Visit note: transfer-head maker, egg handling

The customer builds transfer heads for one large maker of egg machines, who reopens their contract every year. They will keep their present fittings, and want cups that push on by hand with nothing to assemble.

They need bellows vacuum cups for eggs and similar round objects, in four kinds, one for each station. Volume is 50,000 sets a year. A set has two cups for the low station and one for each of the others.

| Station | Fitting | Free length, at most | Draws the egg up, at least | Shell leans up to |
|---|---|---|---|---|
| Low conveyor | 6.35 mm stem, 4 mm long | 27 mm | 5 mm | 10° |
| Packing | 5 mm stem, 9 mm long | 52 mm | 12 mm | 10° |
| Deep tray | 6 mm stem, 9.2 mm long | 85 mm | 30 mm | 10° |
| After the oiler | plain steel tube, 20 x 1.5 mm, 12 mm inside the cup | 44 mm | 4 mm | 5° |

Each stem hangs below a flat collar and ends in one rounded barb, up to 7.5 mm across and 3 mm long. No shell may touch a barb. Deep-tray stems stand on a 48 mm grid, with at least 5 mm free between cups. The oiler cup works through the head guard's 27 mm hole.

Eggs are 40 to 48 mm wide, weigh 45 to 75 g and stand point up. The tip's radius is about 20 mm on a medium egg, and can be 12 mm at a sharp point. Rated hold is 1.1 N at 0.3 bar of vacuum, with a safety factor of two. The cups must also bear 0.45 bar. Air must still pass when they are fully closed, and eggs must drop when vented with a 0.05 bar pulse.

Duty is one lift every 10 s, 16 hours a day, with a daily wash at 60 °C. The oiler station is wet with mineral oil; the other three have UV lamps and traces of ozone. Food contact is to FDA 21 CFR 177.2600. Operators change worn cups themselves and must not mix up the kinds.

The designer's answer:

**What an egg asks of a cup**

The heaviest egg weighs 0.075 × 9.81 = 0.74 N. The rated 1.1 N leaves room for 4.9 m/s² of upward acceleration, and the safety factor makes it 2.2 N. At 0.3 bar that needs only 73 mm² of sealed area, a circle under 10 mm across. Holding is easy. The hard parts are stroke within a short length, walls that fold without caving in, and a shell that never shuts the air hole or hits the barb.

One cup can't serve all stations, because 30 mm of draw won't fit in 27 mm of length. I draw four, each a single hollow rubber moulding. The folds are hinge and return spring in one, and vacuum is the drive. There is nothing to assemble.

**Stroke from folds, or from bulbs**

A fold with 1 mm walls closes from its pitch to about two wall thicknesses. At 7.8 mm pitch that gives 5.8 mm, so the packing cup's three folds close 3 × 5.8 = 17.4 mm, before the skirt gives. At 6.3 mm pitch the draw would be about 13.5 mm, and a leaning egg would get only 8 mm of its 12 mm. The crests narrow from 31.2 to 28.6 mm towards the neck, and the cup is 50.5 mm tall.

The same folds could serve the deep tray: six give 35 mm from 47 mm of bellows, which fits in 85 mm. But the egg would then hang on a long row of thin hinges and sway whenever the head moves. I choose two bulbs instead. The lower one, 35 mm outside, is drawn up into an upper one that is 35.6 mm inside. The throat, lower bulb and waist are 1.5 mm thick so that they roll; the upper bulb and cone are about 3 mm, so that they stand and guide the rest. Six ribs, 2 mm wide, stop the nested folds and keep air paths between them. I estimate 38 mm of draw. The cup is 75 mm tall.

The low station has room for one fold. The 4 mm bore and the room for the barb take 9.5 mm of the height, and the cup comes to 26.5 mm. Another 7.8 mm fold would make it 34.3 mm, over the limit. A shell with a 20 mm tip rests in the lip cone with its top about 7.5 mm above the lip. It stops on the neck's underside, 17 mm up, having risen about 10 mm. The fold is 30 mm across, so that its long flanks can lie down. With the neck 3.5 mm lower, an egg leaning 10° would rise only about 1.9 mm and a 12 mm tip about 4.5 mm, where 5 mm is needed.

The guard's hole sets the oiler cup. A 33 mm lip like those of the low and packing cups won't pass 27 mm, so its end ring is 23.6 mm across, which leaves 1.7 mm all round. Four close folds at 4.3 mm pitch, 3.1 mm deep, could close 4 × (4.3 − 2) = 9.2 mm. Folds this small are stiff, and I expect about 6.7 mm at 0.3 bar. Three folds would give about 5 mm, and a leaning egg only 3.1 mm of its 4 mm.

**Lips, stops and the way out for air**

The low cup has a plain cone at 41° to the lip plane. A medium shell touches it on a circle of 26 mm, well inside the edge, so the lip's rim needn't be perfect.

The packing cup's skirt is steep, and a small egg could wedge in it and stay there after venting. Its lip is therefore a short bevel on a wall about 1.2 mm thick, with a stop ring of 23.8 mm behind it. When the lip first touches a medium shell, the ring is 0.7 mm away and takes over soon after.

In the low cup the shell lands right under the barb. A pocket 9 mm across and 5.5 mm deep leaves 2.5 mm below the barb's nose. A 12 mm tip resting on the pocket's 10 mm rim enters by 12 − √(12² − 5²) = 1.1 mm, so 1.4 mm remains. Four grooves across the rim keep the air path open.

**Holding on to the head**

The three barbed fittings get bores of 5.5, 4.5 and 5.3 mm, which stretch 15, 11 and 13% over their stems. If the 4.5 mm bore comes out 0.25 mm large, it still stretches 5%. The barb sits behind an inner shoulder and carries the pull. A clip would be a loose part over food.

The oiler cup has a 19 mm sleeve, 1.5 mm thick, on the 20 mm tube. With a modulus of 3 MPa the contact pressure is 3 × 0.053 × 1.5 / 10 = 0.024 MPa. Over 10.5 mm of length that gives 16 N of normal force, or 3 N of grip at an oily friction of 0.2. Vacuum pushes the cup further on. The blow-off pulse pushes it off with 314 mm² × 0.005 MPa = 1.6 N, so a new cup stays. Heat, oil and time slacken the sleeve, so the grip must also be measured on aged cups; if it nears 1.6 N, the bore must be made tighter.

**Rubber, and a mould that keeps flash off the lip**

Ozone cracks nitrile, so the three dry stations get food-grade silicone: 45 Shore A for the low cup, 50 for packing and 40 for the deep tray. Mineral oil swells silicone, so the oiler cup is food-grade nitrile at 60 Shore A. They are yellow, translucent, red and black, so nobody mixes them up.

All four are compression moulded. A mould that parts across the axis would trap every waist, so two plates close on a lengthwise seam. On the red and black cups I allow for a line 0.3 mm wide and 0.1 mm high. A loose mandrel forms the inside and, with its collar, the sealing edge, which keeps flash off the shell. A pin forms the bore.

Injection would fill faster, but every core must still be lifted out and stripped, so it gains little. At five minutes a shot, one cavity makes 12 cups an hour, and 50,000 take about 4,200 cavity-hours, and the yellow cups twice that; a few cavities for each kind will do. The silicone cups are post-cured for four hours at 200 °C, which also drives out residues before the food-contact test.

Stripping limits the shapes. The red cup's 13 mm throat must pass a core of 35.6 mm, a stretch of 174%, so it needs a high-tear compound. The black cup's worst waist stretches about 53%.

**Fitting and service**

The operator wets the neck, pushes it up to the collar, and pulls it off when worn. The black cup goes on its tube until the tube meets the floor. Hose, valve and pump stay with the head. For a bench check of the seat I stand a 43 mm egg in a bought foam ring, 40 mm across, under one yellow cup. Neither is part of the set.

**Against the brief**

- Hold: met by the vacuum force; the grip on the fittings is to be tested. Even the narrowest inner waist, 10.6 mm in the black cup, gives 88 mm² × 0.03 MPa = 2.6 N against 2.2 N.
- Free length: met, at 26.5, 50.5, 75.1 and 42.9 mm with seams, against 27, 52, 85 and 44 mm.
- Grid: met at rest. The red bulb with its seams is 41.2 mm, which leaves 6.8 mm. With the bulbs nested, to be tested.
- Guard hole: met at rest, 23.6 mm in 27 mm. With the lip spread on a shell, to be tested.
- Fittings: met in size, with bores 4, 9 and 9.2 mm long for the stems and 12 mm for the tube; grip to be tested.
- Draw: to be tested. I expect about 10, 18, 38 and 6.7 mm against 5, 12, 30 and 4 mm. On a medium shell, black has the least in hand. A 12 mm tip starts about 10 mm up in the yellow cup and stops with its top 17 + 1.1 = 18.1 mm up, so it rises about 8 mm.
- Lean: to be tested. The yellow cup is tightest: 10° across its 26 mm seal uses 4.6 mm of its 10 mm, which leaves 5.4 mm against 5 mm. A 12 mm tip seals on the 17 mm waist, where 10° uses 3 mm of its 8 mm and leaves 5 mm, with nothing in hand. If samples fall short, the neck must go up by the 0.5 mm that the length limit still allows. In the black cup, 5° across a 22 mm seal uses 1.9 mm of its 6.7 mm and leaves 4.8 mm against 4 mm. In the translucent cup, 10° across a 31 mm seal uses 5.5 mm of its 18 mm and leaves 12.5 mm against 12 mm. The price of the long bellows in these two is more sway. In the red cup, 10° across a 29 mm seal uses 5.1 mm of its 38 mm and leaves 32.9 mm against 30 mm.
- Shell clear of the barb: met. In the yellow cup a 12 mm tip stays 1.4 mm clear. However far the folds close, that tip would jam in the translucent cup's 13.4 mm crown 4 mm short of the barb, and between the red cup's ribs about 1 mm short. At the expected draw a medium shell stays 12 and 16 mm clear in these two.
- Air path when closed: the grooves provide it in the yellow cup and the ribs in the red one; in the other two the shell stops short of the opening above it. Flow to be tested. The yellow grooves total about 5 mm² at the contact circle, so venting is slower there.
- 0.45 bar, and release of 45 g eggs: to be tested. I expect the red cup's nested flare to go about 2 mm out of round above the seal. That stays open: its 1.5 mm wall must be thickened, unless samples keep their seal and air path at 0.45 bar.
- Duty and wash: to be tested, at 5,760 closings a day. The black cup's 0.3 mm bends are the likeliest place for a crack.
- Food contact: to be tested on cured cups.
- Telling the kinds apart: met, by colour and shape.

All four cups hold up the release, until samples show their draw on leaning eggs, sharp ones too, and the red cup's seal and air path at 0.45 bar.

design.py (build123d, millimetres) builds the pieces and their assembly, and ends with product, the parts list, where each made piece names the folder of its shop programs. Its other words: bodies: what moves as one, the first standing still; joints: a tree, each at 0 in the pose drawn; after: joints that move first; holds_by: the pair that keeps a setting, or hand, or load; order: each copy with the way it comes from, and how far; show: about six seconds of the product at work; prop: only held or worked on; hosted: borne by the machine named in part_of; bends: pressed aside as the other moves; part_of: the larger machine; limbs: a latch, tab or flap that bends as part of its piece; yearly: how many are made in a year; spec: the ratings, loads, sizes and flows of such a product; tools: tool points with their payload.

FILE: design.py
"""Four kinds of bellows vacuum cup for eggs and round objects; one cup sits on an egg in a foam ring."""

import math

from build123d import *


# Each cup stands on its lip at z = 0. A bend is (diameter, height, radius).
LIP_LAND = 0.5  # the flat in which a thin lip ends
BORE_LEAD = 0.5  # lead-in: each mouth is wider than its stem
ROOT_FILLET = 0.5
SEAM_WIDTH, SEAM_HEIGHT = 0.3, 0.1  # where the mould's two plates meet

# The red, translucent and yellow necks take a suction-cup fitting (M5, G1/8 or G1/4), not a hose tail:
# a collar on the neck's face, a stem as long as the bore, and one rounded barb with a tapered nose behind the inner shoulder
BARB_D, BARB_LENGTH = 7.5, 3  # at most
POCKET_D = BARB_D + 1.5  # room round the barb

# Red cup: two bulbs over a beaded lip
RED_HEIGHT = 75
RED_NECK_D, RED_NECK_EDGE = 16.4, 0.5
RED_NECK_BLEND = (17.4, 72.5, 20)
RED_BULB = (41, 47, 7.5)
RED_WAIST = (22, 37, 0.8)  # under a flat flank, which turns inside out before the bulbs can go oval
RED_LOWER_BULB = (35, 24.5, 6.5)
RED_THROAT = (16, 15.2, 0.8)
RED_FLARE_D, RED_FLARE_Z = 24.8, 6.5
RED_LIP_D = 36
RED_BEAD_WIDTH, RED_BEAD_HEIGHT, RED_BEAD_EDGE = 1, 1.4, 0.5
RED_BORE_D = 5.3  # stretches 13% over a 6 mm stem
RED_BORE_LENGTH = 9.2
RED_SHOULDER_D = 11  # the barb bears on this face
RED_WALL = 1.5  # of the throat, lower bulb and waist, which roll up into the upper bulb
RED_INNER_BULB = (35.6, 46.4, 4.5)  # leaves a stiff crest and cone, about 3 mm thick
RIB_COUNT, RIB_WIDTH, RIB_EDGE = 6, 2, 0.8  # stop the nested folds, which then carry the cone, and leave the air a way past them
RIB_KNEE_D, RIB_KNEE_Z, RIB_KNEE_R = 25, 52, 6  # where a rib stands deepest and turns out to the crest

# Translucent cup: three folds over a steep skirt
CLEAR_HEIGHT = 50.5
CLEAR_NECK_D, CLEAR_NECK_EDGE = 13.4, 0.8
CLEAR_ROOT_D, CLEAR_ROOT_Z = 17.6, 33.7
CLEAR_LIP_D = 33
CLEAR_SKIRT_D, CLEAR_SKIRT_Z = 32.5, 6.7
CLEAR_CREST_D = 31.2  # the lowest crest
CLEAR_FOLDS, CLEAR_PITCH, CLEAR_TAPER, CLEAR_BEND = 3, 7.8, 1.3, 0.6
CLEAR_FOLD_DEPTH = 3.3
CLEAR_FOLD_WALL = 1.4  # along a radius; about 1 mm square to the flank
CLEAR_SEAT = (30.4, 1.2, 0.6)  # the lip's bevel, 40 degrees off the axis, lies on the shell
CLEAR_RELIEF = (30.4, 3.2, 1)  # hollows the skirt to a lip that gives
CLEAR_STOP = (23.8, 5.3, 0.8)  # the shell lands on this ring before it can wedge in the lip
CLEAR_CROWN = (13.4, 32.5, 0.8)  # thickens the top fold, so that it can't roll over the neck
CLEAR_BORE_D, CLEAR_BORE_LENGTH = 4.5, 9  # stretches 11% over a 5 mm stem; the barb stays high in the hollow neck
CLEAR_SHOULDER_D = 10.5  # the barb bears on this face

# Black cup: a sleeve over four close folds and an end ring
BLACK_HEIGHT = 42.8
BLACK_SLEEVE_D, BLACK_SLEEVE_Z, BLACK_EDGE = 22, 24.1, 0.3
BLACK_BORE_D, BLACK_BORE_DEPTH = 19, 12  # stretches 5% over a 20 x 1.5 stainless tube (ISO 1127), which stops on the floor
BLACK_LEAD_D, BLACK_LEAD_ANGLE = 20.4, 35  # the rim's inner bevel, wide enough for the tube's square end
BLACK_PORT_D = 12
BLACK_FLOOR = 2
BLACK_CROWN = (16, 23.7, 0.8)  # a thick collar under the floor holds the top of the bellows round
BLACK_RING_D, BLACK_RING_HEIGHT = 23.6, 3
BLACK_CREST_D, BLACK_CREST_Z = 22.6, 6  # the lowest crest
BLACK_FOLDS, BLACK_PITCH, BLACK_TAPER, BLACK_BEND = 4, 4.3, 0.57, 0.3
BLACK_FOLD_DEPTH = 3.1  # deep folds are stiff as rings and soft along the axis
BLACK_FOLD_WALL = 1.9  # along a radius; about 1 mm square to the flank
BLACK_MOUTH_D = 22.4
BLACK_SEAT = (21.6, 0.55, 0.3)
BLACK_RELIEF = (21.6, 1.2, 0.6)  # hollows the ring to a lip 1 mm thick

# Yellow cup: one fold over a wide cone
YELLOW_HEIGHT = 26.5
YELLOW_NECK_D, YELLOW_NECK_Z, YELLOW_NECK_EDGE = 15.5, 18.5, 1.3
YELLOW_FOLD = (30, 12.4, 0.6)
YELLOW_WAIST = (20, 6.8, 0.6)
YELLOW_LIP_D = 33
YELLOW_BORE_D = 5.5  # stretches 15% over a 6.35 mm stem, 7 mm long with its barb
YELLOW_BORE_LENGTH = 4
YELLOW_POCKET_DEPTH = BARB_LENGTH + 2.5  # a pointed shell comes 1 mm into it at full stroke, and stays clear of the barb
YELLOW_CROWN_D = 13  # the neck's underside, on which the shell stops
GROOVE_COUNT, GROOVE_WIDTH, GROOVE_DEPTH = 4, 1.5, 2  # across the crown, so that the shell can't shut the pocket
YELLOW_FOLD_WALL = 1.5  # along a radius; about 1 mm square to the flank

# A medium hen's egg, measured up and down from its widest section, and the ring that it stands in
EGG_D, EGG_FLANK_R = 43, 50
EGG_TIP_R, EGG_BOTTOM = 20, 27
RING_D, RING_HEIGHT = 40, 10
RING_HOLE_D = 30
LIP_SQUEEZE = 0.2  # how far the soft lip gives on the shell

# Places on the table
EGG_AT = (-51, 2)
YELLOW_AT = (0, 0)
CLEAR_AT = (-16.2, 49.5)
BLACK_AT = (15, 47)
RED_AT = (48, 3)
RED_SEAM_ANGLE, BLACK_SEAM_ANGLE = -17, 8

# Travel in use
UP = [0, 0, 1]
LIFT, APPROACH = 30, 20  # given by the transfer head
RED_STROKE, CLEAR_STROKE, BLACK_STROKE, YELLOW_STROKE = 38, 18, 6.7, 10  # about the rise of an egg at the rated vacuum
RED_TILT, CLEAR_TILT, BLACK_TILT, YELLOW_TILT = 15, 15, 8, 15  # of the lip, to each side
RATED_HOLD = 1.1
VACUUM = 0.3


def crest(d, z, radius):
    """A bend that bulges outward, as (distance of its centre from the axis, height, signed radius)."""
    return d / 2 - radius, z, radius


def waist(d, z, radius):
    """A bend that is drawn inward."""
    return d / 2 + radius, z, -radius


def corner(d, z):
    return d / 2, z, 0


def grown(bend, by):
    """The bend about the same centre, so much further out."""
    return bend[0], bend[1], bend[2] + by


def narrowed(bend, by):
    """The same bend, so much nearer the axis."""
    return bend[0] - by, bend[1], bend[2]


def folds(count, crest_d, crest_z, pitch, taper, depth, radius):
    """Crests that narrow upward by taper, each with the waist under it."""
    bends = []
    for k in range(count):
        d, z = crest_d - k * taper, crest_z + k * pitch
        bends += [waist(d + taper / 2 - 2 * depth, z - pitch / 2, radius), crest(d, z, radius)]
    return bends


def flank(lower, upper):
    """The two ends of the straight line that is tangent to both bends."""
    (r0, z0, radius0), (r1, z1, radius1) = lower, upper
    way = math.atan2(z1 - z0, r1 - r0) - math.asin((radius1 - radius0) / math.hypot(r1 - r0, z1 - z0))
    outward = Vector(math.sin(way), -math.cos(way))
    return Vector(r0, z0) + outward * radius0, Vector(r1, z1) + outward * radius1


def half_section(*bends):
    """Flanks and tangent arcs through the bends from bottom to top, closed along the axis."""
    flanks = [flank(lower, upper) for lower, upper in zip(bends, bends[1:])]
    bottom, top = flanks[0][0], flanks[-1][1]
    with BuildSketch(Plane.XZ) as section:
        with BuildLine():
            for start, end in flanks:
                Line(start, end)
            for (start, end), (onward, _), (_, _, radius) in zip(flanks, flanks[1:], bends[1:]):
                if radius:
                    TangentArc(end, onward, tangent=end - start)
            Polyline(top, (0, top.Y), (0, bottom.Y), bottom)
        make_face()
    return section.sketch


def circles(part, z):
    """The round edges at that height, narrowest first."""
    return part.edges().filter_by(GeomType.CIRCLE).filter_by_position(Axis.Z, z - 0.01, z + 0.01).sort_by(SortBy.RADIUS)


def seam(ridge):
    """The line that the mould's plates leave down both sides of a cup."""
    with BuildPart() as line:
        extrude(ridge, SEAM_WIDTH / 2, both=True)
        mirror(about=Plane.YZ)
    return line.part


def red_rib():
    """A round-edged blade from the shoulder down the upper cone into the bulb's crest; what lies in the chamber is the rib."""
    shoulder_z = RED_HEIGHT - RED_BORE_LENGTH
    inner_d, crest_z, _ = RED_INNER_BULB
    top, knee, foot = Vector(POCKET_D / 2, shoulder_z), Vector(RIB_KNEE_D / 2, RIB_KNEE_Z), Vector(inner_d / 2, crest_z)
    with BuildPart() as rib:
        with BuildSketch(Plane.XZ):
            with BuildLine():
                start, end = top + (top - knee).normalized() * RIB_WIDTH, foot + (foot - knee).normalized() * RIB_WIDTH
                FilletPolyline(start, knee, end, radius=RIB_KNEE_R)
                Polyline(end, (RED_BULB[0], end.Y), (RED_BULB[0], start.Y), start)
            make_face()
        extrude(amount=RIB_WIDTH / 2, both=True)
        fillet(rib.edges().filter_by(Plane.XZ).filter_by_position(Axis.X, 0, inner_d / 2), RIB_EDGE)
    return rib.part


def make_red_cup():
    shoulder_z = RED_HEIGHT - RED_BORE_LENGTH
    mouth_d = RED_LIP_D - 2 * RED_BEAD_WIDTH
    mouth, bead_root = corner(mouth_d, 0), corner(mouth_d, RED_BEAD_HEIGHT)
    bead = [crest(RED_LIP_D, z, RED_BEAD_EDGE) for z in (RED_BEAD_EDGE, RED_BEAD_HEIGHT - RED_BEAD_EDGE)]
    flare = corner(RED_FLARE_D, RED_FLARE_Z)
    lower_folds = [waist(*RED_THROAT), crest(*RED_LOWER_BULB), waist(*RED_WAIST)]
    bulb = crest(*RED_BULB)
    neck = [waist(*RED_NECK_BLEND), crest(RED_NECK_D, RED_HEIGHT - RED_NECK_EDGE, RED_NECK_EDGE)]

    skin = half_section(mouth, *bead, bead_root, flare, *lower_folds, bulb, *neck, corner(RED_BORE_D, RED_HEIGHT))
    inside = half_section(
        mouth, narrowed(flare, RED_WALL), *(grown(b, -RED_WALL) for b in lower_folds),
        crest(*RED_INNER_BULB), corner(RED_SHOULDER_D, shoulder_z),
    )
    ridge = half_section(
        bead_root, narrowed(flare, -SEAM_HEIGHT), *(grown(b, SEAM_HEIGHT) for b in (*lower_folds, bulb, *neck)),
        corner(RED_BORE_D, RED_HEIGHT + SEAM_HEIGHT),
    )
    rib = red_rib()

    with BuildPart() as chamber:
        revolve(inside, Axis.Z)
        with PolarLocations(0, RIB_COUNT, start_angle=180 / RIB_COUNT):
            add(rib, mode=Mode.SUBTRACT)

    with BuildPart() as cup:
        revolve(skin, Axis.Z)
        add(seam(ridge))
        add(chamber.part, mode=Mode.SUBTRACT)
        with Locations((0, 0, RED_HEIGHT)):
            CounterSinkHole(RED_BORE_D / 2, RED_BORE_D / 2 + BORE_LEAD, RED_BORE_LENGTH, 90)
    return cup.part


CLEAR_BELLOWS = folds(CLEAR_FOLDS, CLEAR_CREST_D, CLEAR_SKIRT_Z + CLEAR_PITCH, CLEAR_PITCH, CLEAR_TAPER, CLEAR_FOLD_DEPTH, CLEAR_BEND)


def make_translucent_cup():
    skin = half_section(
        corner(CLEAR_LIP_D, 0), crest(CLEAR_SKIRT_D, CLEAR_SKIRT_Z, CLEAR_BEND), *CLEAR_BELLOWS,
        corner(CLEAR_ROOT_D, CLEAR_ROOT_Z), corner(CLEAR_NECK_D, CLEAR_HEIGHT),
    )
    inside = half_section(
        corner(CLEAR_LIP_D - 2 * LIP_LAND, 0), waist(*CLEAR_SEAT), crest(*CLEAR_RELIEF), waist(*CLEAR_STOP),
        *(narrowed(b, CLEAR_FOLD_WALL) for b in CLEAR_BELLOWS),
        waist(*CLEAR_CROWN), corner(CLEAR_SHOULDER_D, CLEAR_HEIGHT - CLEAR_BORE_LENGTH),
    )
    with BuildPart() as cup:
        revolve(skin, Axis.Z)
        fillet(circles(cup, CLEAR_HEIGHT), CLEAR_NECK_EDGE)
        fillet(circles(cup, CLEAR_ROOT_Z), ROOT_FILLET)
        revolve(inside, Axis.Z, mode=Mode.SUBTRACT)
        with Locations((0, 0, CLEAR_HEIGHT)):
            CounterSinkHole(CLEAR_BORE_D / 2, CLEAR_BORE_D / 2 + BORE_LEAD, CLEAR_BORE_LENGTH, 90)
    return cup.part


# The sleeve stands on the last waist, in the place of a fifth crest
BLACK_BELLOWS = folds(BLACK_FOLDS + 1, BLACK_CREST_D, BLACK_CREST_Z, BLACK_PITCH, BLACK_TAPER, BLACK_FOLD_DEPTH, BLACK_BEND)[:-1]
BLACK_FLOOR_Z = BLACK_HEIGHT - BLACK_BORE_DEPTH


def make_black_cup():
    foot, ring = corner(BLACK_RING_D, 0), crest(BLACK_RING_D, BLACK_RING_HEIGHT - BLACK_BEND, BLACK_BEND)
    sleeve = [crest(BLACK_SLEEVE_D, BLACK_SLEEVE_Z, BLACK_BEND), crest(BLACK_SLEEVE_D, BLACK_HEIGHT - BLACK_EDGE, BLACK_EDGE)]
    skin = half_section(foot, ring, *BLACK_BELLOWS, *sleeve, corner(BLACK_BORE_D, BLACK_HEIGHT))
    inside = half_section(
        corner(BLACK_MOUTH_D, 0), waist(*BLACK_SEAT), crest(*BLACK_RELIEF), *(narrowed(b, BLACK_FOLD_WALL) for b in BLACK_BELLOWS),
        crest(*BLACK_CROWN), corner(BLACK_PORT_D, BLACK_FLOOR_Z - BLACK_FLOOR),
    )
    ridge = half_section(
        corner(BLACK_MOUTH_D, ring[1]), *(grown(b, SEAM_HEIGHT) for b in (*BLACK_BELLOWS, *sleeve)),
        corner(BLACK_BORE_D, BLACK_HEIGHT + SEAM_HEIGHT),
    )
    lead_depth = (BLACK_LEAD_D - BLACK_BORE_D) / 2 / math.tan(math.radians(BLACK_LEAD_ANGLE))
    socket = half_section(
        corner(BLACK_PORT_D, BLACK_FLOOR_Z - BLACK_FLOOR), waist(BLACK_PORT_D, BLACK_FLOOR_Z - ROOT_FILLET, ROOT_FILLET),
        crest(BLACK_BORE_D, BLACK_FLOOR_Z + ROOT_FILLET, ROOT_FILLET), corner(BLACK_BORE_D, BLACK_HEIGHT - lead_depth),
        corner(BLACK_LEAD_D, BLACK_HEIGHT), corner(BLACK_LEAD_D, BLACK_HEIGHT + SEAM_HEIGHT),
    )
    with BuildPart() as cup:
        revolve(skin, Axis.Z)
        fillet(circles(cup, 0), BLACK_EDGE)
        add(seam(ridge))
        revolve(inside, Axis.Z, mode=Mode.SUBTRACT)
        revolve(socket, Axis.Z, mode=Mode.SUBTRACT)
    return cup.part


YELLOW_MOUTH = corner(YELLOW_LIP_D - 2 * LIP_LAND, 0)
YELLOW_BELLOWS = [waist(*YELLOW_WAIST), crest(*YELLOW_FOLD)]
YELLOW_INNER_BELLOWS = [narrowed(b, YELLOW_FOLD_WALL) for b in YELLOW_BELLOWS]


def make_yellow_cup():
    skin = half_section(
        corner(YELLOW_LIP_D, 0), corner(YELLOW_LIP_D, LIP_LAND), *YELLOW_BELLOWS,
        corner(YELLOW_NECK_D, YELLOW_NECK_Z), corner(YELLOW_NECK_D, YELLOW_HEIGHT),
    )
    shoulder_z = YELLOW_HEIGHT - YELLOW_BORE_LENGTH
    crown_z = shoulder_z - YELLOW_POCKET_DEPTH
    inside = half_section(
        YELLOW_MOUTH, *YELLOW_INNER_BELLOWS, corner(YELLOW_CROWN_D, crown_z),
        waist(POCKET_D, crown_z + ROOT_FILLET, ROOT_FILLET), crest(POCKET_D, shoulder_z - ROOT_FILLET, ROOT_FILLET),
        corner(YELLOW_BORE_D, shoulder_z),
    )
    with BuildPart() as cup:
        revolve(skin, Axis.Z)
        fillet(circles(cup, YELLOW_HEIGHT), YELLOW_NECK_EDGE)
        fillet(circles(cup, YELLOW_NECK_Z), ROOT_FILLET)
        revolve(inside, Axis.Z, mode=Mode.SUBTRACT)
        # Each groove rises from the crown into the pocket
        with BuildSketch(*(Plane.XZ.rotated((0, 0, (k + 0.5) * 360 / GROOVE_COUNT)) for k in range(GROOVE_COUNT))):
            Polygon((BARB_D / 2, crown_z), (YELLOW_CROWN_D / 2 - ROOT_FILLET, crown_z), (BARB_D / 2, crown_z + GROOVE_DEPTH), align=None)
        extrude(amount=GROOVE_WIDTH / 2, both=True, mode=Mode.SUBTRACT)
        with Locations((0, 0, YELLOW_HEIGHT)):
            CounterSinkHole(YELLOW_BORE_D / 2, YELLOW_BORE_D / 2 + BORE_LEAD, YELLOW_BORE_LENGTH, 90)
    return cup.part


def make_foam_ring():
    with BuildPart() as ring:
        with BuildSketch():
            Circle(RING_D / 2)
            Circle(RING_HOLE_D / 2, mode=Mode.SUBTRACT)
        extrude(amount=RING_HEIGHT)
    return ring.part


EGG_FLANK_CENTRE = Vector(EGG_D / 2 - EGG_FLANK_R, 0)
EGG_TIP_CENTRE = Vector(0, math.sqrt((EGG_FLANK_R - EGG_TIP_R) ** 2 - EGG_FLANK_CENTRE.X ** 2))


def make_egg():
    """Half an ellipsoid below the widest section, z = 0; a long flank and a round tip above it."""
    top = EGG_TIP_CENTRE + Vector(0, EGG_TIP_R)
    blend = EGG_TIP_CENTRE + (EGG_TIP_CENTRE - EGG_FLANK_CENTRE).normalized() * EGG_TIP_R
    with BuildPart() as egg:
        with BuildSketch(Plane.XZ):
            with BuildLine():
                EllipticalCenterArc((0, 0), EGG_D / 2, EGG_BOTTOM, start_angle=-90, arc_size=90)
                side = TangentArc((EGG_D / 2, 0), blend, tangent=(0, 1))
                TangentArc(blend, top, tangent=side % 1)
                Line(top, (0, -EGG_BOTTOM))
            make_face()
        revolve(axis=Axis.Z)
    return egg.part


# The egg sinks into the ring's hole, and the yellow cup's cone lies on the egg's tip
EGG_Z = RING_HEIGHT + EGG_BOTTOM * math.sqrt(1 - (RING_HOLE_D / EGG_D) ** 2)
cone_mouth, cone_throat = flank(YELLOW_MOUTH, YELLOW_INNER_BELLOWS[0])
CONE_ANGLE = math.atan2(cone_throat.Y, cone_mouth.X - cone_throat.X)
SEAT_Z = EGG_Z + EGG_TIP_CENTRE.Y + (EGG_TIP_R - LIP_SQUEEZE) / math.cos(CONE_ANGLE) - cone_mouth.X * math.tan(CONE_ANGLE)

if __name__ == "__main__":
    yellow_cup = make_yellow_cup()
    assembly = Compound(children=[
        Location((*EGG_AT, 0)) * make_foam_ring(),  # Foam ring-1
        Location((*EGG_AT, EGG_Z)) * make_egg(),  # Egg-1
        Location((*EGG_AT, SEAT_Z)) * yellow_cup,  # Yellow cup-1
        Location((*YELLOW_AT, 0)) * yellow_cup,  # Yellow cup-2
        Location((*CLEAR_AT, 0)) * make_translucent_cup(),  # Translucent cup-1
        Location((*BLACK_AT, 0), BLACK_SEAM_ANGLE) * make_black_cup(),  # Black cup-1
        Location((*RED_AT, 0), RED_SEAM_ANGLE) * make_red_cup(),  # Red cup-1
    ])


def slab(bottom, top):
    """The box that holds all of a cup between two heights."""
    return [[-RED_LIP_D, -RED_LIP_D, bottom], [RED_LIP_D, RED_LIP_D, top]]


def stroke(body, fold_z, travel):
    """The bellows shortens by travel along its centre line; 0 is its free length and 1 is closed."""
    copy, (x, y, z) = CUPS[body]
    root = [x, y + travel / math.radians(1), z + fold_z - travel / 2]
    return {"name": f"{body} stroke", "of": copy, "box": slab(fold_z, 2 * RED_HEIGHT), "at": root, "axis": [1, 0, 0], "range": [0, 1]}


def tilt(body, waist_z, angle):
    """The lip of a hanging cup follows a shell that leans."""
    copy, (x, y, z) = CUPS[body]
    return {"name": f"{body} tilt", "of": copy, "box": slab(-1, waist_z), "at": [x, y, z + waist_z], "axis": [0, 1, 0],
            "range": [-angle, angle], "after": {f"{body} lift": LIFT}}


def taken_up(body):
    """Without vacuum a cup only stands on its lip, and is taken away upward."""
    # In the machine the neck sits on a stem of the transfer head, which guides and drives this travel
    return {"name": f"{body} lift", "type": "slide", "on": "table", "moves": body, "at": list(CUPS[body][1]), "axis": UP, "range": [0, LIFT], "loose": True}


def airway(body, height, stem_bore):
    """Air is drawn in at the lip and out through the neck, which must be as clear as the stem's or hose's bore."""
    x, y, z = CUPS[body][1]
    return {"of": "air", "bar": -VACUUM, "in": [x, y, z + 1], "out": [x, y, z + height - 1], "bore": stem_bore}


def head_at(height, lean):
    """All five cups so far above their places, and the lips at that share of their tilt."""
    return {**{f"{body} lift": height for body in CUPS}, **{limb["name"]: lean * limb["range"][1] for limb in TILTS}}


def carried(height):
    """Lip and egg together, so far above their place."""
    return {"working cup lift": height, "egg lift": height}


CUPS = {  # body: its copy, and the middle of its lip
    "working cup": ("Yellow cup-1", (*EGG_AT, SEAT_Z)),
    "yellow cup": ("Yellow cup-2", (*YELLOW_AT, 0)),
    "translucent cup": ("Translucent cup-1", (*CLEAR_AT, 0)),
    "black cup": ("Black cup-1", (*BLACK_AT, 0)),
    "red cup": ("Red cup-1", (*RED_AT, 0)),
}

STROKES = [
    stroke("working cup", (YELLOW_WAIST[1] + 2 * YELLOW_FOLD[1]) / 3, YELLOW_STROKE),
    stroke("translucent cup", CLEAR_SKIRT_Z + CLEAR_FOLDS / 2 * CLEAR_PITCH, CLEAR_STROKE),
    stroke("black cup", BLACK_CREST_Z + (BLACK_FOLDS - 0.5) * BLACK_PITCH, BLACK_STROKE),
    stroke("red cup", RED_WAIST[1] + RED_WALL, RED_STROKE),
]
TILTS = [
    tilt("yellow cup", YELLOW_WAIST[1], YELLOW_TILT),
    tilt("translucent cup", CLEAR_SKIRT_Z + CLEAR_PITCH / 2, CLEAR_TILT),
    tilt("black cup", BLACK_CREST_Z - BLACK_PITCH / 2, BLACK_TILT),
    tilt("red cup", RED_THROAT[1], RED_TILT),
]

EGG_DRAW, CLEAR_DRAW, BLACK_DRAW, RED_DRAW = 3.2, 8, 4, 20
OPEN = {limb["name"]: 0 for limb in STROKES}
SUCKED = {
    "working cup stroke": EGG_DRAW / YELLOW_STROKE,
    "translucent cup stroke": CLEAR_DRAW / CLEAR_STROKE,
    "black cup stroke": BLACK_DRAW / BLACK_STROKE,
    "red cup stroke": RED_DRAW / RED_STROKE,
}

product = {
    "name": "Bellows vacuum cups for eggs and round objects",
    "yearly": 50000,
    "part_of": "egg transfer machine",  # its head carries the stems, and its pump and valves give the vacuum and a blow-off pulse of 0.05 bar
    "pieces": {
        "Yellow cup": {"folder": "yellow_cup", "material": "silicone", "finish": "#fdc81e rubber"},  # food grade, 45 Shore A
        "Translucent cup": {"folder": "translucent_cup", "material": "silicone", "finish": "#ebe8e8 rubber"},  # food grade, 50 Shore A; milky, not opaque
        "Black cup": {"folder": "black_cup", "material": "rubber NBR", "finish": "#26272d rubber"},  # food grade, 60 Shore A
        "Red cup": {"folder": "red_cup", "material": "silicone", "finish": "#a03620 rubber"},  # food grade, high tear strength, 40 Shore A
        "Foam ring": {"bought": "foam ring 40 x 30 x 10", "material": "foam", "finish": "#14171e foam", "grams": 1, "prop": True},  # the egg's stand, not sold with the cups
        "Egg": {"bought": "hen's egg, size M", "finish": "#d8b088 paint", "grams": 58, "prop": True},
    },
    "bodies": {"table": ["Foam ring-1"], "egg": ["Egg-1"], **{body: [copy] for body, (copy, _) in CUPS.items()}},
    "joints": [
        *(taken_up(body) for body in CUPS),
        # The egg has no guide of its own: it hangs in the lip by vacuum and rises with the transfer head
        {"name": "egg lift", "type": "slide", "on": "table", "moves": "egg", "at": [*EGG_AT, RING_HEIGHT], "axis": UP, "range": [0, LIFT],
         "hosted": True, "holds_by": "load", "after": {"working cup lift": LIFT}},
    ],
    "limbs": STROKES + TILTS,  # vacuum closes the folds, and their own spring opens them
    "bends": [["working cup stroke", "Egg-1"]],  # the closed fold spreads over the shell
    "tools": [{"on": copy, "at": list(lip), "payload_kg": round(RATED_HOLD / 9.81, 3)} for copy, lip in CUPS.values()],
    "order": [
        {"put": ["Foam ring-1"]},
        {"put": ["Egg-1"], "from": UP, "travel": APPROACH},
        *({"put": [copy], "from": UP, "travel": RED_HEIGHT} for copy, _ in CUPS.values()),
    ],
    "show": [
        {"move": head_at(APPROACH, 0.5), "seconds": 0.8},
        {"move": head_at(APPROACH, -0.5), "seconds": 0.6},
        {"move": head_at(0, 0), "seconds": 0.9},  # the head comes down until each lip is seated
        {"move": {**SUCKED, **carried(EGG_DRAW)}, "seconds": 0.7},  # vacuum on: the bellows close and draw the egg up
        {"move": carried(LIFT), "seconds": 1.2},
        {"move": carried(EGG_DRAW), "seconds": 1.2},
        {"move": {**OPEN, **carried(0)}, "seconds": 0.7},  # vacuum off: the folds spring back and set it down
    ],
    "spec": {
        "grams": 42,
        "loads": [{"on": copy, "newtons": RATED_HOLD, "way": [0, 0, -1]} for copy, _ in CUPS.values()],
        "flows": [
            airway("yellow cup", YELLOW_HEIGHT, 4),
            airway("translucent cup", CLEAR_HEIGHT, 3),
            airway("black cup", BLACK_HEIGHT, 4),
            airway("red cup", RED_HEIGHT, 4),
        ],
    },
}
